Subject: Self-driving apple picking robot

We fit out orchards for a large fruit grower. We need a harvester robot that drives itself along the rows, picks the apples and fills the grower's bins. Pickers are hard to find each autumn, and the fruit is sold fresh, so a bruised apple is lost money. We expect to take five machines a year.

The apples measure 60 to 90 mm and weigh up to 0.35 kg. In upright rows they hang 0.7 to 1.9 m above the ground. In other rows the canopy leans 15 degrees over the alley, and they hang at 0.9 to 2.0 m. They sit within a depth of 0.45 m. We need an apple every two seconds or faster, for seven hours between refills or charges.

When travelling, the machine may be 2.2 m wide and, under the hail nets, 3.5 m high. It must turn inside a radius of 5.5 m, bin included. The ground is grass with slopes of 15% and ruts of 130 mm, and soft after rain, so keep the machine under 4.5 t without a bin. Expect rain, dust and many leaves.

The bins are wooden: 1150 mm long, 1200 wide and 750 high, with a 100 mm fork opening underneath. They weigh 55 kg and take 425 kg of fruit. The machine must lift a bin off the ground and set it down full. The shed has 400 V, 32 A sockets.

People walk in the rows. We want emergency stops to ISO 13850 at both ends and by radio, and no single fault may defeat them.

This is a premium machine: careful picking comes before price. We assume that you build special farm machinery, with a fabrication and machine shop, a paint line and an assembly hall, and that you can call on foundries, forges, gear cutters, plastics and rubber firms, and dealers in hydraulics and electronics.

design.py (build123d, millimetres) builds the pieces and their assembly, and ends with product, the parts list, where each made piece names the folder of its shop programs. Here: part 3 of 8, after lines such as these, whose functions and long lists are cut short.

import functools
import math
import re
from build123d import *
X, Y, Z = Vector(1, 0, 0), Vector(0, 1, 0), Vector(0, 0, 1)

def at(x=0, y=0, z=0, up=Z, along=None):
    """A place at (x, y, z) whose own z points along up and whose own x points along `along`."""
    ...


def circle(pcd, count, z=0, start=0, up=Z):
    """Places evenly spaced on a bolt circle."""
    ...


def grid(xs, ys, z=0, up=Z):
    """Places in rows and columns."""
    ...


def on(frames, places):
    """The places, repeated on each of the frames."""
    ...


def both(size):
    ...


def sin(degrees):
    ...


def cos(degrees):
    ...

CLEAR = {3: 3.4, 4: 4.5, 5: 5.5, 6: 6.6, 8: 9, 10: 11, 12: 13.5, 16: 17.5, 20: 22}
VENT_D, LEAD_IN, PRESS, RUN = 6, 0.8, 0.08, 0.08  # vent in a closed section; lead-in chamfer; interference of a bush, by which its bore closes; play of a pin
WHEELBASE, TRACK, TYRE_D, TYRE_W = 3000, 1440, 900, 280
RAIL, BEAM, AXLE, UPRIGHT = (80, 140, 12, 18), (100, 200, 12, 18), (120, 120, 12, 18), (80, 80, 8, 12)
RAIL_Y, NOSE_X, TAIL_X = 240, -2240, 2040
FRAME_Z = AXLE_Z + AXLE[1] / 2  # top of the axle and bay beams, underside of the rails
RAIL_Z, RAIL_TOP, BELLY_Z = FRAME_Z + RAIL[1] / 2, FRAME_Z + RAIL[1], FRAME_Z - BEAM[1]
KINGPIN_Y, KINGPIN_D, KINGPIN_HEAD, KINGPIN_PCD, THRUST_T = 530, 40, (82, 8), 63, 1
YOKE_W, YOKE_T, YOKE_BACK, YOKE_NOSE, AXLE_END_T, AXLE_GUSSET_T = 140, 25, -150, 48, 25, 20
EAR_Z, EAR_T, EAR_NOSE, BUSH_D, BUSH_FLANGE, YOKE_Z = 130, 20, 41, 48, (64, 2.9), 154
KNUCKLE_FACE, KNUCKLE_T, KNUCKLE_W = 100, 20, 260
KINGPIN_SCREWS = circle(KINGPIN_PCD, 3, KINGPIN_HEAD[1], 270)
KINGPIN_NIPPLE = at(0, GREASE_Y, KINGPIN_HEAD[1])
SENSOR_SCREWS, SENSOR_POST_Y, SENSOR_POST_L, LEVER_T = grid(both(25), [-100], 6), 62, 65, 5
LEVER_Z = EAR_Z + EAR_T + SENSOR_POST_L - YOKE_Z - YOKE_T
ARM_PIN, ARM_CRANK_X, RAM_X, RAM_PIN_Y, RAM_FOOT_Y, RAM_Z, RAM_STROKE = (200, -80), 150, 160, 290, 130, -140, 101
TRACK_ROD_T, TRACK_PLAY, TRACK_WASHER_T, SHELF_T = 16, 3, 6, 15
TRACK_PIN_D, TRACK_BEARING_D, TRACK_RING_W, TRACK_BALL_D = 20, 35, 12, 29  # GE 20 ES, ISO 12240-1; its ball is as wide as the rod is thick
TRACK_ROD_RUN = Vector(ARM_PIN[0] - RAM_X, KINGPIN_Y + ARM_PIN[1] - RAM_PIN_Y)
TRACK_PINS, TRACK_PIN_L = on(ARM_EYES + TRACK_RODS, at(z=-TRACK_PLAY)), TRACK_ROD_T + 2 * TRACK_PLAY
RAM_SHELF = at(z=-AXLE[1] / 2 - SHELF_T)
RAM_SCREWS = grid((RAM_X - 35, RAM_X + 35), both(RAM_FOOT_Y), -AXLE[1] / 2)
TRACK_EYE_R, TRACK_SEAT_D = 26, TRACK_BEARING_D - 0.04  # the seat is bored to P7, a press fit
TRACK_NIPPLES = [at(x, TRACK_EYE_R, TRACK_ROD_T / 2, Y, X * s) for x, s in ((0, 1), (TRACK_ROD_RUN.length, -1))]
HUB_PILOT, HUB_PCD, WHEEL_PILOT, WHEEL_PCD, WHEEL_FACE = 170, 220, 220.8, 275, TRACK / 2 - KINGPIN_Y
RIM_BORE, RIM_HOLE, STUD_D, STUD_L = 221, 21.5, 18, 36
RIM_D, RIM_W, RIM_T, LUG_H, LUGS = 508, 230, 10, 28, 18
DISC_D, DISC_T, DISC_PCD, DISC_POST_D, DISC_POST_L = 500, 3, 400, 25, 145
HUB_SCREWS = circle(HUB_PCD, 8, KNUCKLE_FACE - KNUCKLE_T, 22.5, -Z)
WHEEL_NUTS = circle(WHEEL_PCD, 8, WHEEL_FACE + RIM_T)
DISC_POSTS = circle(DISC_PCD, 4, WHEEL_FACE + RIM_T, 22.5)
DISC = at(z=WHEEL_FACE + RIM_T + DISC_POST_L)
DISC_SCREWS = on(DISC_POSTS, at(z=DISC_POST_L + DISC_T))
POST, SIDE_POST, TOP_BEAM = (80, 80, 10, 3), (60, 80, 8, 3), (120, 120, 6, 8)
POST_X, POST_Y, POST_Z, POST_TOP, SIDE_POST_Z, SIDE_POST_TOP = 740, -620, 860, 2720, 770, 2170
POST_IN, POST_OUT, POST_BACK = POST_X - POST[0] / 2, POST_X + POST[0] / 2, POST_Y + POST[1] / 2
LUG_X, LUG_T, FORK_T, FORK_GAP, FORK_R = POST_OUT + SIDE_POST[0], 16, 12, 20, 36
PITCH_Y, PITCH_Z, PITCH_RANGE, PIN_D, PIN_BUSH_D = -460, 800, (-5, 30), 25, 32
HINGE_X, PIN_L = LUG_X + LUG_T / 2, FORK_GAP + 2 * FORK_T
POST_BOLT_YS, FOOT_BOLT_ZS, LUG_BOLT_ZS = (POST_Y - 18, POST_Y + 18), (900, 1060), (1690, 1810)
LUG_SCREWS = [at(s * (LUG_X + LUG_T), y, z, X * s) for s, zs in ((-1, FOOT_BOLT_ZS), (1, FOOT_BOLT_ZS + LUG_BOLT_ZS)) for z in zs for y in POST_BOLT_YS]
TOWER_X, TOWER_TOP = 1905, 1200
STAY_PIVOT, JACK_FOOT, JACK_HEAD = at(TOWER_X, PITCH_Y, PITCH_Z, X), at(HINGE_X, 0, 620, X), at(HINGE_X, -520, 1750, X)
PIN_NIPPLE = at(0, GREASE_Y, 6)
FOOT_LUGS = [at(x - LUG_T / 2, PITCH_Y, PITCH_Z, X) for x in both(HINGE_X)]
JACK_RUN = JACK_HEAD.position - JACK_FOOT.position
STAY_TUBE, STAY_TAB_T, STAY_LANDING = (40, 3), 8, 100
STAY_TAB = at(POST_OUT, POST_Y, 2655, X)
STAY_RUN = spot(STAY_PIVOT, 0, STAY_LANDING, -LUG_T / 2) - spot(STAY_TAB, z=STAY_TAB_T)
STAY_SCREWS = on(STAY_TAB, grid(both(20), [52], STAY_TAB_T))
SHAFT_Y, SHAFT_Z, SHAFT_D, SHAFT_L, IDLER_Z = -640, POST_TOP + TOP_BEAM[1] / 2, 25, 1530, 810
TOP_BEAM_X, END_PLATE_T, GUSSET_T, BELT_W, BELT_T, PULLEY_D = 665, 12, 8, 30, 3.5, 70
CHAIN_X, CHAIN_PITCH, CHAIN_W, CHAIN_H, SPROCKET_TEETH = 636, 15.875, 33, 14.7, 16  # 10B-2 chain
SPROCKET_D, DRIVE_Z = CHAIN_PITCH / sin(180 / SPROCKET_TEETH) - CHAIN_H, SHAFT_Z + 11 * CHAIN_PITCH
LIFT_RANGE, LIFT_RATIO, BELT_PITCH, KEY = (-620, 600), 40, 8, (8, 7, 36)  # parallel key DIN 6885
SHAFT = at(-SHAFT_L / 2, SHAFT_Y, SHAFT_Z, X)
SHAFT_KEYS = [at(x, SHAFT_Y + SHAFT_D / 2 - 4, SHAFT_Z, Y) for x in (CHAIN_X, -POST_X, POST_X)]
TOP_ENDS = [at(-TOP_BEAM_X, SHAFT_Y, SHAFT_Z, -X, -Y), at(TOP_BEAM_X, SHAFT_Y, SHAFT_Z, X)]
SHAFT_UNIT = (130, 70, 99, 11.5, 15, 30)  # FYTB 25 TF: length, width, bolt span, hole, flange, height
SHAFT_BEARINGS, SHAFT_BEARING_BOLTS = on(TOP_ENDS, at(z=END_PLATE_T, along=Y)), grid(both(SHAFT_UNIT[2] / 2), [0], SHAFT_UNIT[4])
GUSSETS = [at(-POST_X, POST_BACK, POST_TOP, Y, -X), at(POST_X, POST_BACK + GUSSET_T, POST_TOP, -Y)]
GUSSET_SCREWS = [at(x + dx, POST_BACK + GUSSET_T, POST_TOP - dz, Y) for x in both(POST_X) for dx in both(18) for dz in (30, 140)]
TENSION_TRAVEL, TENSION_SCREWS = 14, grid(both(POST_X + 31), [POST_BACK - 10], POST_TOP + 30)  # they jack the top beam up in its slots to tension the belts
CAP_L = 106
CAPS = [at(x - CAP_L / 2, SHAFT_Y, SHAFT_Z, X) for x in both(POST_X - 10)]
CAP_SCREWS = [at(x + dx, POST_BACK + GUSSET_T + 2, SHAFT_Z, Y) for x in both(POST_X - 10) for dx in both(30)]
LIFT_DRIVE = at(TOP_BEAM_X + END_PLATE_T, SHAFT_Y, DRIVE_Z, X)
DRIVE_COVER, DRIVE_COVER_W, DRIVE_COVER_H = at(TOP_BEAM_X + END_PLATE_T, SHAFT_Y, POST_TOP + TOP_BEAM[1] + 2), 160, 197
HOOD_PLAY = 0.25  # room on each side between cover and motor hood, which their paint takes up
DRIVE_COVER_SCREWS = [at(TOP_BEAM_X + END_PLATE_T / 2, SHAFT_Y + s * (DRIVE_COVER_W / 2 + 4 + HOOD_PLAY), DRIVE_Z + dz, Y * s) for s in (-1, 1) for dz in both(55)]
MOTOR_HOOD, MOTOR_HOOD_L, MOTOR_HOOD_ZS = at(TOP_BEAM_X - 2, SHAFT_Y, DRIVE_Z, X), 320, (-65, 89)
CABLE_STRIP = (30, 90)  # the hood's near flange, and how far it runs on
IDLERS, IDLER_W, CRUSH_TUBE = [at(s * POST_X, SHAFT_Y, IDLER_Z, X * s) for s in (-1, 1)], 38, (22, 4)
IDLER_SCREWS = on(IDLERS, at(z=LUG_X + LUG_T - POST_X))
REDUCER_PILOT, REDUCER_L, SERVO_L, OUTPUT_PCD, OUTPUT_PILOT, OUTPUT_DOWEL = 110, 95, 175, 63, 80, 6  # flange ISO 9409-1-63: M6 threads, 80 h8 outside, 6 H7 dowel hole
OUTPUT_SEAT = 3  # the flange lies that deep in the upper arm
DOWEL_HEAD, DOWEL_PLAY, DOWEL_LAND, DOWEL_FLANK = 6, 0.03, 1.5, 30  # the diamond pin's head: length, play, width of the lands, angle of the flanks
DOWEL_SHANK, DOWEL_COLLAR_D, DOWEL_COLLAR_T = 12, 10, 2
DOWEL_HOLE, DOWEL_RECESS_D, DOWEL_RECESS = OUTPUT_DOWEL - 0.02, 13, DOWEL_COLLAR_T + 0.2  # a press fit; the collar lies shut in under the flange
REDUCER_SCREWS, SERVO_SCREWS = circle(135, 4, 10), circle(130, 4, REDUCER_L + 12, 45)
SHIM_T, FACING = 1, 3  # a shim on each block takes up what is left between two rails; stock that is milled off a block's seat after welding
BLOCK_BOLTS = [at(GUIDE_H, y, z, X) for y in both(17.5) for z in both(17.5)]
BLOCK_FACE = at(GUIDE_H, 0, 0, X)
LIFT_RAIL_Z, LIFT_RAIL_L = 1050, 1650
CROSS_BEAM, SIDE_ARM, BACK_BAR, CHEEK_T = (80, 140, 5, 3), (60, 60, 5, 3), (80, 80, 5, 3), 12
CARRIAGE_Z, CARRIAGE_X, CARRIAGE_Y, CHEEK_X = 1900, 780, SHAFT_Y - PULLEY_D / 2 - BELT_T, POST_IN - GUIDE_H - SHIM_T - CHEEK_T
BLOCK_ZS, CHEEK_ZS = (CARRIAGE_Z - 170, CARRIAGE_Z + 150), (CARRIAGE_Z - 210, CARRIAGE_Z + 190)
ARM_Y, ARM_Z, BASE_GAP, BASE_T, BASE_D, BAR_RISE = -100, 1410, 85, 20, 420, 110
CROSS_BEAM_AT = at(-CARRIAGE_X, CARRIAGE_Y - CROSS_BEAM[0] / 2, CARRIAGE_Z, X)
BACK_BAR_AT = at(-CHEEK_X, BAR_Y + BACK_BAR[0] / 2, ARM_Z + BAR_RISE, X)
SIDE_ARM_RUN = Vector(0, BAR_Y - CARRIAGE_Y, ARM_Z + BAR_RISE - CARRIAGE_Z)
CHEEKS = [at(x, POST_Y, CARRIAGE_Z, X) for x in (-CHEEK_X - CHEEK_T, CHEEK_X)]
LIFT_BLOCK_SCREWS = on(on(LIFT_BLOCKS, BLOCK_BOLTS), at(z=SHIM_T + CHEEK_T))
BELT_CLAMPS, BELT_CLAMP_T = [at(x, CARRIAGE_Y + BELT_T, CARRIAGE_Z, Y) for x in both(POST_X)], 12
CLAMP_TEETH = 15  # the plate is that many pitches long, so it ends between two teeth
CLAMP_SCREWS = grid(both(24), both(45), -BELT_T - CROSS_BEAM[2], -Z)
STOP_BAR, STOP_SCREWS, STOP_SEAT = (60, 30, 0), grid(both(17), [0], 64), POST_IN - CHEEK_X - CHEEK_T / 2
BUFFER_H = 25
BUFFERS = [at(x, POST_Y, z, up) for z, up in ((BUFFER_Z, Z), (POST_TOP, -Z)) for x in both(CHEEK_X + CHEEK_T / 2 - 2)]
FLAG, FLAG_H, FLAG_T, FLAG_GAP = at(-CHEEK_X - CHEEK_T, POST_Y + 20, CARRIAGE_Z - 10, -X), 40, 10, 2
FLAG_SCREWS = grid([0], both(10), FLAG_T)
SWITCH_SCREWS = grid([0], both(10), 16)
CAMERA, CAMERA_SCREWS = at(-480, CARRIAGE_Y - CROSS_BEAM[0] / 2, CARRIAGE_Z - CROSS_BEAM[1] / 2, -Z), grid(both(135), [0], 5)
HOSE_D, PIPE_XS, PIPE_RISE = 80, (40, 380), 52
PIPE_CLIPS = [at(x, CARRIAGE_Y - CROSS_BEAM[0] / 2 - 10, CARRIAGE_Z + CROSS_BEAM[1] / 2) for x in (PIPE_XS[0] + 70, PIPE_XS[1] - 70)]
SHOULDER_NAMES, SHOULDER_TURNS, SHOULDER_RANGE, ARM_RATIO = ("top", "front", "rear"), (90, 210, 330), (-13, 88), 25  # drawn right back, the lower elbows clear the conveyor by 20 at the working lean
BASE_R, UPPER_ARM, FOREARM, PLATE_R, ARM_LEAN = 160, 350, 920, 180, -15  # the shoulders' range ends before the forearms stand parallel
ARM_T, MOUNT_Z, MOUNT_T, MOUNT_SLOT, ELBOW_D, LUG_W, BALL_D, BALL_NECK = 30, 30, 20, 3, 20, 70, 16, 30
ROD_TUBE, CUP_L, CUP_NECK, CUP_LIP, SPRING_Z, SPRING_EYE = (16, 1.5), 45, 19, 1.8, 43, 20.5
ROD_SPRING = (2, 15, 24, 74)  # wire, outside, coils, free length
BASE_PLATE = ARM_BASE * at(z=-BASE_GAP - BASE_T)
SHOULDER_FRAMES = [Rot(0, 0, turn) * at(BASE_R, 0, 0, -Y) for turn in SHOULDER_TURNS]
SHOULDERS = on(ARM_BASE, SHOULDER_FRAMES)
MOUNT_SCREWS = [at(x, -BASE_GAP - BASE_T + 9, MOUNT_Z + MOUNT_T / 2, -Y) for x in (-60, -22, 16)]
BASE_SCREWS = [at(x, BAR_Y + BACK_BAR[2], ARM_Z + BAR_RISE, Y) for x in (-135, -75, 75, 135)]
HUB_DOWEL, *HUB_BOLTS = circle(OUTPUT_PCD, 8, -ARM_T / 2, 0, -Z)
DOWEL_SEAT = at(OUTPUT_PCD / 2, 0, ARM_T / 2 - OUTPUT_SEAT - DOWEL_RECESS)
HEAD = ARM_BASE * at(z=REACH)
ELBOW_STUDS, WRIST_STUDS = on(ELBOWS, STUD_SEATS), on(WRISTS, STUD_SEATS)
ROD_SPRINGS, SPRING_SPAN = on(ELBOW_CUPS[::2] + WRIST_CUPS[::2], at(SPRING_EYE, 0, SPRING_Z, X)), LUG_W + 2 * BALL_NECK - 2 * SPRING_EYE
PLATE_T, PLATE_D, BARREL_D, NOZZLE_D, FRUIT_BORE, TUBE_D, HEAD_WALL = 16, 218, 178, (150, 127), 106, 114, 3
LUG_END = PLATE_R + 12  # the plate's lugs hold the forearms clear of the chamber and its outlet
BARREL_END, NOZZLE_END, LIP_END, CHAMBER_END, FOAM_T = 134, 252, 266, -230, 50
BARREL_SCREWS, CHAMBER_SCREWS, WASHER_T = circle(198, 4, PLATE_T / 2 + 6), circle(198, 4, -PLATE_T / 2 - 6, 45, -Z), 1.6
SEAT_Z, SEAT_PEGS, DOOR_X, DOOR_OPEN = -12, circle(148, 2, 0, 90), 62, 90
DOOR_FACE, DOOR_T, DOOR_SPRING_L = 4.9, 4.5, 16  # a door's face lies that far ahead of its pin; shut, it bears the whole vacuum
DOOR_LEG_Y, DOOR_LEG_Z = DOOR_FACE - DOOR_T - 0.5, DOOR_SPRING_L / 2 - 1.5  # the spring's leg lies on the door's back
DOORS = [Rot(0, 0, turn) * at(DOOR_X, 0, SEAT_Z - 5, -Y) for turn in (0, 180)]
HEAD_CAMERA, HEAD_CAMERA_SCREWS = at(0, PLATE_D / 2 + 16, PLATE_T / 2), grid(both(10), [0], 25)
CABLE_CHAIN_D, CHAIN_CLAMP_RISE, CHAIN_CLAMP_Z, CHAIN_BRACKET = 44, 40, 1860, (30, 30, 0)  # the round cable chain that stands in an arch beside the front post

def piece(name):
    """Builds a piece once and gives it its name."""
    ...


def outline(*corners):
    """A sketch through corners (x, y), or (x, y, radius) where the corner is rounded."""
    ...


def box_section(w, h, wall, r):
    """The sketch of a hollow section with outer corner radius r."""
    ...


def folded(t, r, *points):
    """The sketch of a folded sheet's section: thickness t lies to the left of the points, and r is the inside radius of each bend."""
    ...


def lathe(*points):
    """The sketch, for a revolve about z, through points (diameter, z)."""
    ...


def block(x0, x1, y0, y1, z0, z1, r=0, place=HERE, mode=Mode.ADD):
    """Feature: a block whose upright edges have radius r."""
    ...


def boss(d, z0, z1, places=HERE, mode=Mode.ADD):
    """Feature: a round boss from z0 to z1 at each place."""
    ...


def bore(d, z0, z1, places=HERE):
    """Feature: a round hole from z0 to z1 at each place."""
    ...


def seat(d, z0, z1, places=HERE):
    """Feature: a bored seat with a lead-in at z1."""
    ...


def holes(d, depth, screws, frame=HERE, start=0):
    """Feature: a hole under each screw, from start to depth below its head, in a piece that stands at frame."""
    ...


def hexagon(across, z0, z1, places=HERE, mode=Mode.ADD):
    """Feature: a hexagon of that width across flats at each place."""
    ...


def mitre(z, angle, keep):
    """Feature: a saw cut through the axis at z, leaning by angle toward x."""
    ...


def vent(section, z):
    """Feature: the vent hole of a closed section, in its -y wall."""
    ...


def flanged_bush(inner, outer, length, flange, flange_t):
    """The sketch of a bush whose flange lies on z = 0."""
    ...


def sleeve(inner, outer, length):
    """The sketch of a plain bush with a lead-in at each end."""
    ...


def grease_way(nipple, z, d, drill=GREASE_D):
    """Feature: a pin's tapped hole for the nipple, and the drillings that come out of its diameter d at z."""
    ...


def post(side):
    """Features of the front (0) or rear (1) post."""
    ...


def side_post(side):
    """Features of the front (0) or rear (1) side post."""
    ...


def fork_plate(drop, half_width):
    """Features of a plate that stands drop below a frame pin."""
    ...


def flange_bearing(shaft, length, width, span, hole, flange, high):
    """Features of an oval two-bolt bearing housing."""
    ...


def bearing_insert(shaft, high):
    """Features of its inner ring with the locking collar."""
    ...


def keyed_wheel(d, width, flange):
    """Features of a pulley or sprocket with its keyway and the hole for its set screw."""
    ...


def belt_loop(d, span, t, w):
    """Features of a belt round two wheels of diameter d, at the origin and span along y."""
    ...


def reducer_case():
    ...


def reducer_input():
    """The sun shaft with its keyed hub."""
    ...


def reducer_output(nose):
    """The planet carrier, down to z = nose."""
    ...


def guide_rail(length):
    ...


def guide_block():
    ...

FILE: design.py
@piece("Knuckle ear")
def make_knuckle_ear():
    with BuildPart() as part:
        extrude(outline((-80, KNUCKLE_FACE + 8, 4), (-80, 60, 20), (-35, -EAR_NOSE, 35), (35, -EAR_NOSE, 35), (80, 60, 20), (80, KNUCKLE_FACE + 8, 4)), EAR_T)
        seat(BUSH_D, 0, EAR_T)
        bore(6, 0, EAR_T, at(0, SENSOR_POST_Y))
    return part.part


@piece("Ear rib")
def make_ear_rib():
    with BuildPart() as part:
        extrude(outline((0, 0), (-52, 0), (-52, -8), (-10, -40), (0, -40)), EAR_T)
    return part.part


@piece("Steering arm")
def make_steering_arm():
    with BuildPart() as part:
        x, y, r = *ARM_PIN, TRACK_EYE_R
        extrude(outline((-80, KNUCKLE_FACE + 8, 4), (-80, 60, 20), (-35, -EAR_NOSE, 35), (ARM_CRANK_X, -EAR_NOSE, 30), (x - r + 4, y - r, 20), (x + r, y - r, 20), (x + r, 10, 50), (80, 75, 20), (80, KNUCKLE_FACE + 8, 4)), EAR_T)
        seat(BUSH_D, 0, EAR_T)
        bore(16, 0, EAR_T, at(*ARM_PIN))
        bore(CLEAR[8], 0, EAR_T, [at(-40, 55), at(180, -10)])  # they hold it down for boring
    return part.part


@piece("Kingpin bush")
def make_kingpin_bush():
    with BuildPart() as part:
        revolve(flanged_bush(KINGPIN_D + PRESS, BUSH_D + PRESS, EAR_T, *BUSH_FLANGE), Axis.Z)
    return part.part


@piece("Kingpin")
def make_kingpin():
    with BuildPart() as part:
        d, tip = KINGPIN_D - RUN, EAR_Z - YOKE_Z - YOKE_T
        revolve(lathe((0, tip), (d - 3, tip), (d, tip + 1.5), (d, 0), (KINGPIN_HEAD[0], 0), (KINGPIN_HEAD[0], KINGPIN_HEAD[1] - 1), (KINGPIN_HEAD[0] - 2, KINGPIN_HEAD[1]), (0, KINGPIN_HEAD[1])), Axis.Z)
        holes(CLEAR[8], KINGPIN_HEAD[1], KINGPIN_SCREWS)
        grease_way(KINGPIN_NIPPLE, tip + EAR_T / 2, KINGPIN_D)
    return part.part


@piece("Thrust washer")
def make_thrust_washer():
    with BuildPart() as part:
        boss(60, 0, THRUST_T)
        bore(KINGPIN_D + 0.1, 0, THRUST_T)
    return part.part


@piece("Grease nipple")
def make_grease_nipple():
    with BuildPart() as part:
        boss(6, -5.5, 0)
        block(*both(4.5), *both(4.5), 0, 10, 1)
        revolve(at(0, 0, 6, X) * lathe((0, 4), (4.5, 4), (4.5, 9), (6.5, 11), (4, 14), (0, 14)), Axis((0, 0, 6), X))
    return part.part


@piece("Hub case")
def make_hub_case():
    with BuildPart() as part:
        revolve(lathe((0, -85), (130, -85), (150, -70), (150, 40), (HUB_PILOT, 50), (HUB_PILOT, KNUCKLE_FACE), (250, KNUCKLE_FACE), (250, KNUCKLE_FACE + 25), (150, KNUCKLE_FACE + 25), (150, 220), (0, 220)), Axis.Z)
        boss(22, 60, 77, [at(0, y, -30, X * s) for y in both(22) for s in (-1, 1)])  # oil ports, plugged on one side
        holes(12, KNUCKLE_T + 25, HUB_SCREWS)
    return part.part


@piece("Hub output")
def make_hub_output():
    with BuildPart() as part:
        z = KNUCKLE_FACE + 25.1
        revolve(lathe((150.1, z), (236, z), (236, WHEEL_FACE - 22), (312, WHEEL_FACE - 22), (312, WHEEL_FACE), (WHEEL_PILOT, WHEEL_FACE), (WHEEL_PILOT, 250), (190, 265), (0, 265), (0, 220.1), (150.1, 220.1)), Axis.Z)
        boss(STUD_D, -RIM_T, STUD_L - RIM_T, WHEEL_NUTS)
    return part.part


@piece("Rim")
def make_rim():
    with BuildPart() as part:
        a, b, w = WHEEL_FACE - RIM_W / 2, WHEEL_FACE + RIM_W / 2, RIM_D - 10
        revolve(lathe((w, a - 5), (RIM_D + 36, a - 5), (RIM_D + 36, a), (RIM_D, a), (RIM_D, b), (RIM_D + 36, b), (RIM_D + 36, b + 5), (w, b + 5), (w, WHEEL_FACE + RIM_T),
                      (RIM_BORE, WHEEL_FACE + RIM_T), (RIM_BORE, WHEEL_FACE), (w, WHEEL_FACE)), Axis.Z)
        boss(24, -RIM_T - 8, 0, DISC_POSTS)  # weld nuts
        holes(RIM_HOLE, RIM_T, WHEEL_NUTS)
        holes(12, RIM_T + 8, DISC_POSTS)
    return part.part


@piece("Tyre")
def make_tyre():
    with BuildPart() as part:
        h, root = TYRE_W / 2, TYRE_D / 2 - LUG_H
        side = [(RIM_D, RIM_W / 2), (RIM_D + 37, RIM_W / 2), (RIM_D + 120, h, 40), (TYRE_D - 40, h, 10), (TYRE_D, h - 45, 30)]
        revolve(lathe(*side, *[(p[0], -p[1], *p[2:]) for p in side[::-1]]), Axis.Z)
        gaps = [Rot(0, 0, 360 * (k + (s > 0) / 2) / LUGS) * at(root, 0, 0, X) * outline((-5, -8 * s), (85, -8 * s), (-20, (h + 5) * s), (-110, (h + 5) * s)) for k in range(LUGS) for s in (-1, 1)]
        for gap in (gaps[0::2], gaps[1::2]):
            add([Solid.extrude(g, g.normal_at() * 2 * LUG_H) for g in gap], mode=Mode.SUBTRACT)
    return part.part


@piece("Wheel nut")
def make_wheel_nut():
    with BuildPart() as part:
        boss(40, 0, 6)
        hexagon(27, 6, 22)
        bore(STUD_D, 0, 22)
    return part.part


@piece("Disc post")
def make_disc_post():
    with BuildPart() as part:
        revolve(lathe((0, -16), (10, -16), (12, -15), (12, -3.5), (9.4, -3.5), (9.4, 0), (DISC_POST_D, 0), (DISC_POST_D, DISC_POST_L - 0.5), (DISC_POST_D - 1, DISC_POST_L), (8, DISC_POST_L), (8, DISC_POST_L - 20), (0, DISC_POST_L - 20)), Axis.Z)
        bore(6.5, *both(DISC_POST_D), at(0, 0, DISC_POST_L - 45, X))  # for a tommy bar
    return part.part


@piece("Wheel disc")
def make_wheel_disc():
    with BuildPart() as part:
        boss(DISC_D, 0, DISC_T)
        holes(CLEAR[8], DISC_T, DISC_SCREWS, DISC)
    return part.part


@piece("Steering barrel")
def make_steering_barrel():
    with BuildPart() as part:
        boss(76, *both(155), at(RAM_X, 0, RAM_Z, Y))
        for y in both(RAM_FOOT_Y):
            block(RAM_X - 50, RAM_X + 50, y - 20, y + 20, RAM_Z, RAM_SHELF.position.Z, 4)
        bore(36.1, *both(155), at(RAM_X, 0, RAM_Z, Y))
        holes(12, SHELF_T + 25, RAM_SCREWS)
    return part.part


@piece("Steering rod")
def make_steering_rod():
    with BuildPart() as part:
        boss(36, *both(RAM_PIN_Y + 22), at(RAM_X, 0, RAM_Z, Y))
        for y in both(RAM_PIN_Y + 30):
            block(RAM_X - 20, RAM_X + 20, y - 58, y + 58, -EAR_Z, 0, mode=Mode.SUBTRACT)
        bore(16, -40, 0, grid([RAM_X], both(RAM_PIN_Y), -EAR_Z))
    return part.part


@piece("Track rod")
def make_track_rod():
    with BuildPart() as part:
        block(-TRACK_EYE_R, TRACK_ROD_RUN.length + TRACK_EYE_R, *both(TRACK_EYE_R), 0, TRACK_ROD_T, TRACK_EYE_R)
        seat(TRACK_SEAT_D, 0, TRACK_ROD_T, grid((0, TRACK_ROD_RUN.length), [0]))
        holes(6, TRACK_EYE_R, TRACK_NIPPLES)
    return part.part


@piece("Track bearing")
def make_track_bearing():
    with BuildPart() as part:
        boss(TRACK_BEARING_D, *both(TRACK_RING_W / 2))
        Sphere(TRACK_BALL_D / 2 + 0.03, mode=Mode.SUBTRACT)
    return part.part


@piece("Track ball")
def make_track_ball():
    with BuildPart() as part:
        Sphere(TRACK_BALL_D / 2)
        boss(TRACK_BEARING_D, *both(TRACK_ROD_T / 2), mode=Mode.INTERSECT)
        bore(TRACK_PIN_D, *both(TRACK_ROD_T / 2))
    return part.part


@piece("Track pin")
def make_track_pin():
    """Half of a hollow pin. The screw clamps the ball between two, whose collars leave the rod room to tilt."""
    with BuildPart() as part:
        d, tip = TRACK_PIN_D - 0.03, TRACK_PIN_L / 2 - 0.5
        revolve(lathe((16.2, 0), (24, 0), (24, TRACK_PLAY), (d, TRACK_PLAY), (d, tip - 0.5), (d - 1, tip), (16.2, tip)), Axis.Z)
    return part.part


@piece("Track washer")
def make_track_washer():
    with BuildPart() as part:
        boss(45, 0, TRACK_WASHER_T)
        bore(17, 0, TRACK_WASHER_T)
    return part.part


@piece("Angle sensor")
def make_angle_sensor():
    with BuildPart() as part:
        extrude(at(-35, 0, 0, X) * folded(6, 4, (-20, 56), (-84, 56), (-84, 6), (-115, 6)), 70)
        boss(60, LEVER_Z + LEVER_T + 0.1, 200)
        bore(10.1, LEVER_Z, LEVER_Z + 27)
        bore(20.1, LEVER_Z + 27, LEVER_Z + 37)
        holes(CLEAR[6], 6, SENSOR_SCREWS)
    return part.part


@piece("Sensor lever")
def make_sensor_lever():
    with BuildPart() as part:
        block(*both(9), -9, SENSOR_POST_Y + 9, LEVER_Z, LEVER_Z + LEVER_T, 9)
        boss(10, LEVER_Z, LEVER_Z + 28)
        boss(20, LEVER_Z + 27.05, LEVER_Z + 36.95)
        bore(CLEAR[6], LEVER_Z, LEVER_Z + LEVER_T, at(0, SENSOR_POST_Y))
    return part.part


@piece("Lever post")
def make_lever_post():
    with BuildPart() as part:
        boss(12, 0, SENSOR_POST_L)
        bore(6.4, 0, SENSOR_POST_L)
    return part.part


@piece("Tower upright")
def make_tower_upright():
    with BuildPart() as part:
        extrude(box_section(*UPRIGHT), TOWER_TOP - RAIL_TOP)
        bore(VENT_D, -UPRIGHT[2] - 1, 1, at(UPRIGHT[0] / 2, 0, 60, X))
    return part.part


@piece("Pivot stand")
def make_pivot_stand():
    with BuildPart() as part:
        fork_plate(PITCH_Z - FRAME_Z, 100)
    return part.part

@piece("Jack stand")
def make_jack_stand():
    with BuildPart() as part:
        fork_plate(JACK_FOOT.position.Z - FRAME_Z, 80)
    return part.part


@piece("Stay stand")
def make_stay_stand():
    with BuildPart() as part:
        fork_plate(-PITCH_Y - RAIL_Y - UPRIGHT[1] / 2, 65)
    return part.part


@piece("Front post")
def make_front_post():
    with BuildPart() as part:
        post(0)
    return part.part


@piece("Rear post")
def make_rear_post():
    with BuildPart() as part:
        post(1)
    return part.part


@piece("Front side post")
def make_front_side_post():
    with BuildPart() as part:
        side_post(0)
    return part.part


@piece("Rear side post")
def make_rear_side_post():
    with BuildPart() as part:
        side_post(1)
    return part.part


@piece("Foot lug")
def make_foot_lug():
    with BuildPart() as part:
        front, back, top = POST_Y - 40 - PITCH_Y, POST_BACK - PITCH_Y, FOOT_BOLT_ZS[1] + 30 - PITCH_Z
        extrude(outline((front, -FORK_R, 8), (FORK_R, -FORK_R, 32), (FORK_R, 25, 40), (back, top, 10), (front, top, 8)), LUG_T)
        seat(PIN_BUSH_D, 0, LUG_T)
        holes(CLEAR[10], LUG_T, LUG_SCREWS, FOOT_LUGS[1])
        holes(CLEAR[12], LUG_T, IDLER_SCREWS, FOOT_LUGS[1])
    return part.part


@piece("Jack lug")
def make_jack_lug():
    with BuildPart() as part:
        front = POST_Y - 40 - JACK_HEAD.position.Y
        extrude(outline((front, -90, 8), (front + 80, -90, 10), (30, -22, 26), (30, 22, 26), (front + 80, 90, 10), (front, 90, 8)), LUG_T)
        seat(PIN_BUSH_D, 0, LUG_T)
        holes(CLEAR[10], LUG_T, LUG_SCREWS, JACK_HEAD * at(z=-LUG_T / 2))
    return part.part


@piece("Stay")
def make_stay():
    with BuildPart() as part:
        lean = -STAY_RUN.get_angle(X)
        boss(STAY_TUBE[0], -50, STAY_RUN.length + 50)
        bore(STAY_TUBE[0] - 2 * STAY_TUBE[1], -50, STAY_RUN.length + 50)
        mitre(0, lean, Keep.TOP)
        mitre(STAY_RUN.length, lean, Keep.BOTTOM)
        bore(VENT_D, 0, STAY_TUBE[0], at(0, 0, STAY_RUN.length - 150, Y))
    return part.part


@piece("Stay tab")
def make_stay_tab():
    with BuildPart() as part:
        block(*both(38), -55, 65, 0, STAY_TAB_T, 8)
        holes(CLEAR[8], STAY_TAB_T, STAY_SCREWS, STAY_TAB)
    return part.part


@piece("Stay eye")
def make_stay_eye():
    with BuildPart() as part:
        extrude(outline((-32, -32, 32), (32, -32, 32), (32, STAY_LANDING + 55, 12), (-32, STAY_LANDING + 55, 12)), LUG_T)
        seat(PIN_BUSH_D, 0, LUG_T)
    return part.part


@piece("Frame bush")
def make_frame_bush():
    with BuildPart() as part:
        revolve(sleeve(PIN_D + 2 * PRESS, PIN_BUSH_D + PRESS, FORK_GAP - 1), Axis.Z)
    return part.part


@piece("Frame pin")
def make_frame_pin():
    with BuildPart() as part:
        d = PIN_D - RUN
        revolve(lathe((10, -PIN_L), (d - 2, -PIN_L), (d, 1 - PIN_L), (d, 0), (36, 0), (36, 5), (34, 6), (0, 6), (0, 22 - PIN_L), (10, 22 - PIN_L)), Axis.Z)
        grease_way(PIN_NIPPLE, -FORK_T - 5, PIN_D)
    return part.part


@piece("Pin washer")
def make_pin_washer():
    with BuildPart() as part:
        boss(38, 0, 4)
        bore(CLEAR[10], 0, 4)
    return part.part


@piece("Jack barrel")
def make_jack_barrel():
    with BuildPart() as part:
        revolve(lathe((0, 55), (80, 55), (104, 70), (104, 380), (80, 400), (80, 925), (74, 930), (45.1, 930), (45.1, 410), (0, 410)), Axis.Z)
        block(-30, 30, -30, 60, *both(FORK_GAP / 2 - 0.5), 28, at(up=X))
        bore(PIN_D + 0.05, *both(FORK_GAP), at(up=X))
    return part.part


@piece("Jack rod")
def make_jack_rod():
    with BuildPart() as part:
        eye = at(0, 0, JACK_RUN.length, X)
        boss(45, 640, JACK_RUN.length - 70)
        block(*both(26), -75, 26, *both(PIN_L / 2), 22, eye)
        block(*both(30), -55, 30, *both(FORK_GAP / 2), 0, eye, Mode.SUBTRACT)
        bore(PIN_D, *both(PIN_L), eye)
    return part.part


@piece("Top beam")
def make_top_beam():
    with BuildPart() as part:
        extrude(box_section(*TOP_BEAM), 2 * TOP_BEAM_X)
        block(*both(51), *both(23), -TOP_BEAM[2] - 1, 1, 8, at(0, TOP_BEAM[1] / 2, TOP_BEAM_X + CHAIN_X, Y), Mode.SUBTRACT)  # for the chain
        holes(8, TOP_BEAM[2] + 1, BUFFERS[2:], at(-TOP_BEAM_X, SHAFT_Y, SHAFT_Z, X))
    return part.part


@piece("Top end plate")
def make_top_end_plate():
    with BuildPart() as part:
        block(*both(TOP_BEAM[0] / 2), *both(68), 0, END_PLATE_T, 6)
        bore(SHAFT_D + 10, 0, END_PLATE_T)
        holes(10, SHAFT_UNIT[4] + END_PLATE_T, on(SHAFT_BEARINGS[0], SHAFT_BEARING_BOLTS), TOP_ENDS[0])
    return part.part


@piece("Drive plate")
def make_drive_plate():
    with BuildPart() as part:
        w, wide, rise = TOP_BEAM[0] / 2, DRIVE_COVER_W / 2, DRIVE_Z - SHAFT_Z
        extrude(outline((-w, -68, 6), (w, -68, 6), (w, 75, 5), (wide, 90, 5), (wide, rise + 82, 3), (-wide, rise + 82, 3), (-wide, 90, 5), (-w, 75, 5)), END_PLATE_T)
        bore(SHAFT_D + 10, 0, END_PLATE_T)
        seat(REDUCER_PILOT, 0, END_PLATE_T, at(0, rise))
        holes(10, SHAFT_UNIT[4] + END_PLATE_T, on(SHAFT_BEARINGS[1], SHAFT_BEARING_BOLTS), TOP_ENDS[1])
        holes(6, 10 + END_PLATE_T, on(LIFT_DRIVE, REDUCER_SCREWS), TOP_ENDS[1])
        holes(5, 15, DRIVE_COVER_SCREWS, TOP_ENDS[1])
    return part.part


@piece("Gusset")
def make_gusset():
    with BuildPart() as part:
        extrude(outline((40, -190, 5), (40, 110, 5), (-260, 110, 5), (-260, -15, 20), (-50, -190, 20)), GUSSET_T)
        for screw in on(GUSSETS[1].inverse(), GUSSET_SCREWS[4:]):
            block(*both(CLEAR[10] / 2), *both((CLEAR[10] + TENSION_TRAVEL) / 2), -GUSSET_T, 0, CLEAR[10] / 2, screw, Mode.SUBTRACT)
        holes(6, GUSSET_T + 2, CAP_SCREWS, GUSSETS[1])
    return part.part


@piece("Tension block")
def make_tension_block():
    with BuildPart() as part:
        block(*both(9), *both(10), 0, 12, 2)
        bore(8, 0, 12)
    return part.part


@piece("Shaft bearing")
def make_shaft_bearing():
    with BuildPart() as part:
        flange_bearing(SHAFT_D, *SHAFT_UNIT)
    return part.part


@piece("Shaft bearing ring")
def make_shaft_bearing_ring():
    with BuildPart() as part:
        bearing_insert(SHAFT_D, SHAFT_UNIT[5])
    return part.part


@piece("Lift shaft")
def make_lift_shaft():
    with BuildPart() as part:
        boss(SHAFT_D, 0, SHAFT_L)
        for key in on(SHAFT.inverse(), SHAFT_KEYS):
            block(*both(KEY[2] / 2), *both(KEY[0] / 2), 0, KEY[1], KEY[0] / 2, key, Mode.SUBTRACT)
    return part.part


@piece("Shaft key")
def make_shaft_key():
    with BuildPart() as part:
        block(*both(KEY[2] / 2), *both(KEY[0] / 2), 0, KEY[1], KEY[0] / 2)
    return part.part


@piece("Lift pulley")
def make_lift_pulley():
    with BuildPart() as part:
        keyed_wheel(PULLEY_D, BELT_W, 8)
    return part.part


@piece("Sprocket")
def make_sprocket():
    with BuildPart() as part:
        keyed_wheel(SPROCKET_D, CHAIN_W, -6)
    return part.part


@piece("Drive chain")
def make_drive_chain():
    with BuildPart() as part:
        belt_loop(SPROCKET_D, DRIVE_Z - SHAFT_Z, CHAIN_H, CHAIN_W)
    return part.part


@piece("Lift belt")
def make_lift_belt():
    """Its two ends meet under the belt clamp."""
    with BuildPart() as part:
        belt_loop(PULLEY_D, SHAFT_Z - IDLER_Z, BELT_T, BELT_W)
    return part.part


@piece("Idler")
def make_idler():
    with BuildPart() as part:
        w = IDLER_W / 2
        half = [(37.5, w - 12), (42 - 0.02, w - 12), (42 - 0.02, w - 0.5), (43, w), (PULLEY_D - 2, w), (PULLEY_D, w - 1)]  # seats for 6004 bearings
        revolve(lathe(*half, *[(d, -z) for d, z in half[::-1]]), Axis.Z)
    return part.part


@piece("Idler outer ring")
def make_idler_outer_ring():
    with BuildPart() as part:
        boss(42, 0, 12)
        bore(27.1, 0, 12)
    return part.part


@piece("Idler inner ring")
def make_idler_inner_ring():
    with BuildPart() as part:
        boss(27, 0, 12)
        bore(20, 0, 12)
    return part.part


@piece("Idler pin")
def make_idler_pin():
    with BuildPart() as part:
        w, end = IDLER_W / 2, POST[0] / 2 - 0.3
        revolve(lathe((0, -w - 5), (25, -w - 5), (26, -w - 4.5), (26, -w), (19.99, -w), (19.99, end - 1), (18.4, end), (12, end), (12, end - 30), (0, end - 30)), Axis.Z)
    return part.part


@piece("Bearing spacer")
def make_bearing_spacer():
    """Carries the screw's force from one inner ring to the other, past the balls."""
    with BuildPart() as part:
        revolve(sleeve(20.1, 26, IDLER_W - 24), Axis.Z)
    return part.part


@piece("Crush tube")
def make_crush_tube():
    """Cut to suit the side post, whose walls it holds apart."""
    with BuildPart() as part:
        boss(CRUSH_TUBE[0], 0, SIDE_POST[0] - 2 * SIDE_POST[2])
        bore(CRUSH_TUBE[0] - 2 * CRUSH_TUBE[1], 0, SIDE_POST[0] - 2 * SIDE_POST[2])
    return part.part


@piece("Idler spacer")
def make_idler_spacer():
    with BuildPart() as part:
        w, end = IDLER_W / 2, POST[0] / 2
        revolve(lathe((20.1, w), (26, w), (26, w + 3), (40, w + 10), (40, end), (20.1, end)), Axis.Z)
    return part.part


@piece("Pulley cap")
def make_pulley_cap():
    with BuildPart() as part:
        back = POST_BACK + GUSSET_T - SHAFT_Y
        extrude(folded(2, 2, (-55, -58), (-55, 70), (back, 70), (back, -15)), CAP_L)
        holes(CLEAR[6], 2, CAP_SCREWS, CAPS[1])
    return part.part


@piece("Cap lid")
def make_cap_lid():
    with BuildPart() as part:
        block(-57, POST_BACK + GUSSET_T + 2 - SHAFT_Y, -58, 72, 0, 2, 4)
    return part.part


@piece("Lift reducer")
def make_lift_reducer():
    with BuildPart() as part:
        reducer_case()
    return part.part


@piece("Lift reducer input")
def make_lift_reducer_input():
    with BuildPart() as part:
        reducer_input()
    return part.part


@piece("Lift reducer output")
def make_lift_reducer_output():
    with BuildPart() as part:
        reducer_output(-14)
        boss(SHAFT_D, -60, -14)
        block(0, SHAFT_D / 2 + 3, *both(KEY[0] / 2), -57, -21)
    return part.part


@piece("Arm reducer")
def make_arm_reducer():
    with BuildPart() as part:
        reducer_case()
    return part.part


@piece("Arm reducer input")
def make_arm_reducer_input():
    with BuildPart() as part:
        reducer_input()
    return part.part


@piece("Arm reducer output")
def make_arm_reducer_output():
    with BuildPart() as part:
        face = ARM_T / 2 - OUTPUT_SEAT - MOUNT_Z - MOUNT_T
        reducer_output(face)
        bore(40, face, face + 6)
        holes(6, ARM_T + 12, HUB_BOLTS, at(z=MOUNT_Z + MOUNT_T))
        holes(OUTPUT_DOWEL + 0.01, ARM_T + 4, [HUB_DOWEL], at(z=MOUNT_Z + MOUNT_T))
    return part.part


@piece("Servo")
def make_servo():
    with BuildPart() as part:
        z, end = REDUCER_L, REDUCER_L + SERVO_L
        block(*both(57.5), *both(57.5), z, z + 12, 10)
        extrude(Pos(0, 0, z) * outline((55, -25), (55, 25), (25, 55), (-25, 55), (-55, 25), (-55, -25), (-25, -55), (25, -55)), SERVO_L - 35)
        boss(88, end - 35, end)  # brake and encoder
        boss(REDUCER_PILOT - 0.04, z - 3.5, z)
        boss(24, 50, 78, [at(x, 0, end - 55, Y) for x in both(14)])  # power and feedback sockets
        bore(19.1, z - 4, z + 20)
        bore(60.1, z + 20, z + 120)
        holes(CLEAR[8], 12, SERVO_SCREWS)
    return part.part


@piece("Servo rotor")
def make_servo_rotor():
    with BuildPart() as part:
        boss(19, REDUCER_L - 40, REDUCER_L + 21)
        block(*both(3), 0, 12, REDUCER_L - 38, REDUCER_L - 8)
        boss(60, REDUCER_L + 20.05, REDUCER_L + 119.95)
    return part.part


@piece("Drive cover")
def make_drive_cover():
    with BuildPart() as part:
        w = DRIVE_COVER_W / 2
        extrude(folded(2, 2, (4, -w), (-82, -w), (-82, w), (4, w)), DRIVE_COVER_H)
        holes(CLEAR[5], 4 + HOOD_PLAY, DRIVE_COVER_SCREWS, DRIVE_COVER)
    return part.part


@piece("Drive cover lid")
def make_drive_cover_lid():
    with BuildPart() as part:
        block(-84, 4, *both(DRIVE_COVER_W / 2 + 2), 0, 2, 4)
    return part.part


@piece("Motor hood")
def make_motor_hood():
    with BuildPart() as part:
        w, (low, high), end = DRIVE_COVER_W / 2 + 2 + HOOD_PLAY, MOTOR_HOOD_ZS, MOTOR_HOOD_L + CABLE_STRIP[1]
        extrude(folded(2, 2, (-w - CABLE_STRIP[0], low - 6), (-w, low - 6), (-w, high), (w, high), (w, low)), end)
        rake = outline((low - 6, MOTOR_HOOD_L - 110), (low, MOTOR_HOOD_L - 110), (high - 45, MOTOR_HOOD_L), (high + 2, MOTOR_HOOD_L), (high + 2, end), (low - 6, end))
        extrude(at(up=X) * rake, w + 7, both=True, mode=Mode.SUBTRACT)
        holes(CLEAR[5], 2, DRIVE_COVER_SCREWS, MOTOR_HOOD)
    return part.part


@piece("Lift rail")
def make_lift_rail():
    with BuildPart() as part:
        guide_rail(LIFT_RAIL_L)
    return part.part


@piece("Lift block")
def make_lift_block():
    with BuildPart() as part:
        guide_block()
    return part.part


@piece("Block shim")
def make_block_shim():
    with BuildPart() as part:
        block(*both(24), *both(30), 0, SHIM_T, 2)
        holes(CLEAR[6], 0, BLOCK_BOLTS, BLOCK_FACE, -SHIM_T)
    return part.part


@piece("Stop block")
def make_stop_block():
    with BuildPart() as part:
        block(*both(STOP_BAR[0] / 2), *both(STOP_BAR[1] / 2), 0, 64)
        holes(CLEAR[6], 64, STOP_SCREWS)
        bore(8, *both(STOP_BAR[1] / 2), at(0, 0, STOP_SEAT + 2, Y))
    return part.part


@piece("Buffer")
def make_buffer():
    with BuildPart() as part:
        revolve(lathe((0, -12), (8, -12), (8, 0), (24, 0), (22, BUFFER_H, 5), (0, BUFFER_H)), Axis.Z)
    return part.part


@piece("Limit switch")
def make_limit_switch():
    with BuildPart() as part:
        block(-12, 70, *both(16), 0, 16, 3)
        holes(CLEAR[4], 16, SWITCH_SCREWS)
    return part.part


@piece("Cross beam")
def make_cross_beam():
    with BuildPart() as part:
        extrude(box_section(*CROSS_BEAM), 2 * CARRIAGE_X)
        holes(CLEAR[6], CROSS_BEAM[2], on(BELT_CLAMPS, CLAMP_SCREWS), CROSS_BEAM_AT)
        holes(12, 0, on(BELT_CLAMPS, CLAMP_SCREWS), CROSS_BEAM_AT, -CROSS_BEAM[0])  # for the screws and their driver
        holes(5, 11, on(CAMERA, CAMERA_SCREWS), CROSS_BEAM_AT)
        holes(8, CROSS_BEAM[2] + 1, PIPE_CLIPS, CROSS_BEAM_AT)
    return part.part


@piece("Side arm")
def make_side_arm():
    with BuildPart() as part:
        lean = -SIDE_ARM_RUN.get_angle(Y)
        extrude(Pos(0, 0, -40) * box_section(*SIDE_ARM), SIDE_ARM_RUN.length + 80)
        mitre(0, lean, Keep.TOP)
        mitre(SIDE_ARM_RUN.length, lean, Keep.BOTTOM)
        vent(SIDE_ARM, SIDE_ARM_RUN.length / 2)
    return part.part


@piece("Back bar")
def make_back_bar():
    with BuildPart() as part:
        extrude(box_section(*BACK_BAR), 2 * CHEEK_X)
        holes(CLEAR[10], BACK_BAR[2], BASE_SCREWS, BACK_BAR_AT)
        holes(18, 0, BASE_SCREWS, BACK_BAR_AT, -BACK_BAR[0])  # for the screws and their driver
    return part.part


@piece("Cheek")
def make_cheek():
    with BuildPart() as part:
        block(CARRIAGE_Y - POST_Y, 35, *(z - CARRIAGE_Z for z in CHEEK_ZS), 0, CHEEK_T, 6)
        holes(CLEAR[6], CHEEK_T, LIFT_BLOCK_SCREWS, CHEEKS[1])
        holes(5, FLAG_T + CHEEK_T, on(FLAG, FLAG_SCREWS), CHEEKS[0])
    return part.part


@piece("Chain bracket")
def make_chain_bracket():
    with BuildPart() as part:
        length = POST_BACK - CARRIAGE_Y
        block(*both(CHAIN_BRACKET[0] / 2), *both(CHAIN_BRACKET[1] / 2), 0, length)
        bore(8, length - 16, length)
    return part.part


@piece("Chain clamp")
def make_chain_clamp():
    with BuildPart() as part:
        boss(CABLE_CHAIN_D + 12, *both(25), at(0, 0, CHAIN_CLAMP_RISE, Y))
        boss(24, 0, 16)
        boss(8, -10, 0)
        bore(CABLE_CHAIN_D, *both(25), at(0, 0, CHAIN_CLAMP_RISE, Y))
    return part.part


@piece("Flag")
def make_flag():
    """Trips a limit switch at each end of the stroke, 5 before the buffers; its holes leave it 1 to be set."""
    with BuildPart() as part:
        block(-8, POST_BACK - FLAG_GAP - FLAG.position.Y, *both(FLAG_H / 2), 0, FLAG_T, 2)
        holes(7, FLAG_T, FLAG_SCREWS)
    return part.part


@piece("Belt clamp")
def make_belt_clamp():
    with BuildPart() as part:
        block(*both(35), *both(CLAMP_TEETH * BELT_PITCH / 2), 0, BELT_CLAMP_T, 5)
        for y in (BELT_PITCH * (k - CLAMP_TEETH // 2) for k in range(CLAMP_TEETH)):  # grooves for seven 8M teeth of each end of the belt
            block(*both(BELT_W / 2 + 3), y - 2.7, y + 2.7, 0, 3.4, 2.5, mode=Mode.SUBTRACT)
        holes(6, 100, CLAMP_SCREWS)
    return part.part


@piece("Camera")
def make_camera():
    with BuildPart() as part:
        block(*both(150), *both(25), 0, 5, 5)
        block(*both(115), -40, 85, 0, 130, 10)
        boss(46, 84, 92, [at(x, 0, 50, Y) for x in both(65)])  # lenses
        block(*both(95), 84, 88, 92, 118)  # lamp window
        holes(CLEAR[5], 5, CAMERA_SCREWS)
    return part.part


@piece("Pipe clip")
def make_pipe_clip():
    with BuildPart() as part:
        boss(HOSE_D + 8, *both(12), at(0, 0, PIPE_RISE, X))
        boss(20, 0, 11)
        boss(8, -10, 0)
        bore(HOSE_D, *both(12), at(0, 0, PIPE_RISE, X))
    return part.part


@piece("Carriage pipe")
def make_carriage_pipe():
    with BuildPart() as part:
        boss(HOSE_D, 0, PIPE_XS[1] - PIPE_XS[0])
        bore(HOSE_D - 4, 0, PIPE_XS[1] - PIPE_XS[0])
    return part.part


@piece("Arm base")
def make_arm_base():
    with BuildPart() as part:
        boss(BASE_D, 0, BASE_T)
        bore(110, 0, BASE_T)  # cable way
        for shoulder in on(at(z=BASE_GAP + BASE_T), SHOULDER_FRAMES):
            block(-83, 41.5, -MOUNT_Z - MOUNT_T - 0.1, 0.1 - MOUNT_Z, -BASE_GAP - MOUNT_SLOT, 0, 6.5, shoulder * at(up=Y, along=X), Mode.SUBTRACT)
        holes(CLEAR[8], BASE_T, on(SHOULDERS, MOUNT_SCREWS), BASE_PLATE)
        holes(15, 0, on(SHOULDERS, MOUNT_SCREWS), BASE_PLATE, -9)
        holes(10, BACK_BAR[2] + BASE_T, BASE_SCREWS, BASE_PLATE)
    return part.part


@piece("Shoulder mount")
def make_shoulder_mount():
    with BuildPart() as part:
        foot = -BASE_GAP - MOUNT_SLOT
        extrude(outline((-76, foot), (34, foot), (80, -40, 30), (80, 80, 60), (-76, 80, 60)), MOUNT_T)
        seat(REDUCER_PILOT, 0, MOUNT_T)
        holes(6, MOUNT_T + 10, on(at(z=MOUNT_T), REDUCER_SCREWS))
        holes(8, 24, MOUNT_SCREWS, at(z=MOUNT_Z))
    return part.part


@piece("Upper arm")
def make_upper_arm():
    with BuildPart() as part:
        with BuildSketch(Plane.XY.offset(-ARM_T / 2)):
            Circle(44)
            with Locations((UPPER_ARM, 0)):
                Circle(17)
            Polygon((0, -38), (UPPER_ARM, -15), (UPPER_ARM, 15), (0, 38), align=None)
            fillet(vertices().filter_by(lambda v: 5 < v.X < UPPER_ARM - 2), 20)
        extrude(amount=ARM_T)
        web = outline((56, -28, 8), (UPPER_ARM - 30, -11, 8), (UPPER_ARM - 30, 11, 8), (56, 28, 8))
        for z in (-ARM_T / 2, 3):
            extrude(Pos(0, 0, z) * web, ARM_T / 2 - 3, mode=Mode.SUBTRACT)
        bore(OUTPUT_PILOT, ARM_T / 2 - OUTPUT_SEAT, ARM_T / 2)
        seat(ELBOW_D, *both(ARM_T / 2), at(UPPER_ARM))
        holes(CLEAR[6], ARM_T, HUB_BOLTS)
        bore(DOWEL_RECESS_D, 0, DOWEL_RECESS, DOWEL_SEAT)
        seat(DOWEL_HOLE, -ARM_T, 0, DOWEL_SEAT)
    return part.part


@piece("Arm dowel")
def make_arm_dowel():
    """A diamond pin, pressed in with its lands across the arm: the pilot centres the arm, and the pin only clocks it."""
    with BuildPart() as part:
        d, head, top = OUTPUT_DOWEL, OUTPUT_DOWEL - DOWEL_PLAY, DOWEL_COLLAR_T + DOWEL_HEAD
        revolve(lathe((0, -DOWEL_SHANK), (d - LEAD_IN, -DOWEL_SHANK), (d, LEAD_IN - DOWEL_SHANK), (d, 0), (DOWEL_COLLAR_D, 0), (DOWEL_COLLAR_D, DOWEL_COLLAR_T),
                      (head, DOWEL_COLLAR_T), (head, top - LEAD_IN), (head - 2 * LEAD_IN, top), (0, top)), Axis.Z)
        slope = math.tan(math.radians(DOWEL_FLANK))
        tip = (math.sqrt(head**2 - DOWEL_LAND**2) + DOWEL_LAND / slope) / 2
        relief = outline((0, -tip), (d, -tip), (d, tip), (0, tip), (tip * slope, 0))
        extrude([place * relief for place in circle(0, 2, DOWEL_COLLAR_T)], DOWEL_HEAD, mode=Mode.SUBTRACT)
    return part.part


@piece("Elbow pin")
def make_elbow_pin():
    with BuildPart() as part:
        w, d = LUG_W / 2, ELBOW_D + PRESS
        revolve(lathe((8, -w), (d - 3, -w), (d - 2, 0.5 - w), (d - 2, -ARM_T / 2 - 2), (d, -ARM_T / 2), (d, ARM_T / 2), (d + 4, ARM_T / 2), (d + 4, ARM_T / 2 + 3), (d - 2, ARM_T / 2 + 6),
                      (d - 2, w - 0.5), (d - 3, w), (8, w), (8, w - 16), (0, w - 16), (0, 16 - w), (8, 16 - w)), Axis.Z)
    return part.part


@piece("Ball stud")
def make_ball_stud():
    with BuildPart() as part:
        boss(8, -12, 0)
        hexagon(13, 0, 5)
        revolve(lathe((0, 5), (10, 5), (7, BALL_NECK - 6), (0, BALL_NECK - 6)), Axis.Z)
        with Locations((0, 0, BALL_NECK)):
            Sphere(BALL_D / 2)
    return part.part


@piece("Ball cup")
def make_ball_cup():
    with BuildPart() as part:
        bore_d = ROD_TUBE[0] - 2 * ROD_TUBE[1]
        Sphere(13, rotation=(0, 90, 0))
        revolve(lathe((0, 5), (CUP_NECK, 5), (CUP_NECK, 28), (ROD_TUBE[0], 34), (ROD_TUBE[0], CUP_L), (bore_d - 0.2, CUP_L), (bore_d - 0.2, CUP_L + 29), (bore_d - 2, CUP_L + 30), (0, CUP_L + 30)), Axis.Z)
        extrude(Plane.XZ * outline((CUP_LIP, -20), (20, -20), (20, 46), (CUP_LIP, 17)), 20, both=True, mode=Mode.SUBTRACT)  # room for the stud to lean
        Sphere(BALL_D / 2 + 0.08, rotation=(0, 90, 0), mode=Mode.SUBTRACT)
        block(0, SPRING_EYE, -6, 6, SPRING_Z - 1.5, SPRING_Z + 1.5, 1)  # eye for the spring
        bore(4, SPRING_Z - 2, SPRING_Z + 2, at(SPRING_EYE - 5.5))
    return part.part


@piece("Forearm rod")
def make_forearm_rod():
    with BuildPart() as part:
        boss(ROD_TUBE[0], 0, FOREARM - 2 * CUP_L)
        bore(ROD_TUBE[0] - 2 * ROD_TUBE[1], 0, FOREARM - 2 * CUP_L)
    return part.part


@piece("Rod spring")
def make_rod_spring():
    """Hooks into the eyes of two cups and pulls them onto their balls."""
    with BuildPart() as part:
        boss(ROD_SPRING[1], 0, SPRING_SPAN)
        bore(ROD_SPRING[1] - 2 * ROD_SPRING[0], 0, SPRING_SPAN)
    return part.part


@piece("Moving plate")
def make_moving_plate():
    with BuildPart() as part:
        with BuildSketch(Plane.XY.offset(-PLATE_T / 2)):
            Circle(PLATE_D / 2)
            with PolarLocations(LUG_END / 2, 3, SHOULDER_TURNS[0]):
                RectangleRounded(LUG_END, LUG_W, 4)
            fillet(vertices().filter_by(lambda v: abs(math.hypot(v.X, v.Y) - PLATE_D / 2) < 0.01 and abs(v.Y) > 1), 7)
        extrude(amount=PLATE_T)
        bore(TUBE_D + 0.5, *both(PLATE_T))
        holes(6, PLATE_T + 6, BARREL_SCREWS + CHAMBER_SCREWS)
        holes(4, PLATE_T + 25, on(HEAD_CAMERA, HEAD_CAMERA_SCREWS))
        holes(8, 16, WRIST_STUDS, HEAD)
        bore(5.2, *both(PLATE_T), SEAT_PEGS)
    return part.part

@piece("Inner tube")
def make_inner_tube():
    with BuildPart() as part:
        revolve(lathe((FRUIT_BORE, SEAT_Z), (170, SEAT_Z), (170, -PLATE_T / 2), (TUBE_D, -PLATE_T / 2), (TUBE_D, BARREL_END - 1), (TUBE_D - 2, BARREL_END), (FRUIT_BORE, BARREL_END)), Axis.Z)
        for turn in (45, 135):  # four suction ports
            block(*both(24), *both(32), *both(TUBE_D), 14, Rot(0, 0, turn) * at(0, 0, 66, X), Mode.SUBTRACT)
        for door in DOORS:
            for z in (-35, 26):
                block(-5, 5, -5, 8, z, z + 9, 3, door)
        bore(4.1, *both(36), DOORS)
        boss(5, -PLATE_T / 2, 0, SEAT_PEGS)
    return part.part


@piece("Door")
def make_door():
    with BuildPart() as part:
        with BuildSketch(Plane.XZ.offset(-DOOR_FACE)):
            with Locations((-DOOR_X, 0)):
                Circle(DOOR_X - 4.5)
            split(bisect_by=Plane.YZ.offset(0.6 - DOOR_X))
        extrude(amount=DOOR_T)
        for z in (-25.7, 9):
            block(-16, 4.5, -4.5, 4.5, z, z + 16.7, 4.4)
        bore(4.3, *both(30))
    return part.part


@piece("Door pad")
def make_door_pad():
    with BuildPart() as part:
        with BuildSketch():
            Circle(FRUIT_BORE / 2 - 3)
            split(bisect_by=Plane.YZ.offset(2))
        extrude(amount=3)
    return part.part


@piece("Door pin")
def make_door_pin():
    with BuildPart() as part:
        boss(4, 0, 70)
    return part.part


@piece("Door spring")
def make_door_spring():
    with BuildPart() as part:
        boss(7, *both(DOOR_SPRING_L / 2))
        bore(4.6, *both(DOOR_SPRING_L / 2))
        boss(1, 2.4, 30, at(0, DOOR_LEG_Y, DOOR_LEG_Z, -X))
        boss(1, 2.8, 14.5, at(0, 0, -DOOR_LEG_Z, Vector(cos(18), sin(18), 0), Z))
    return part.part
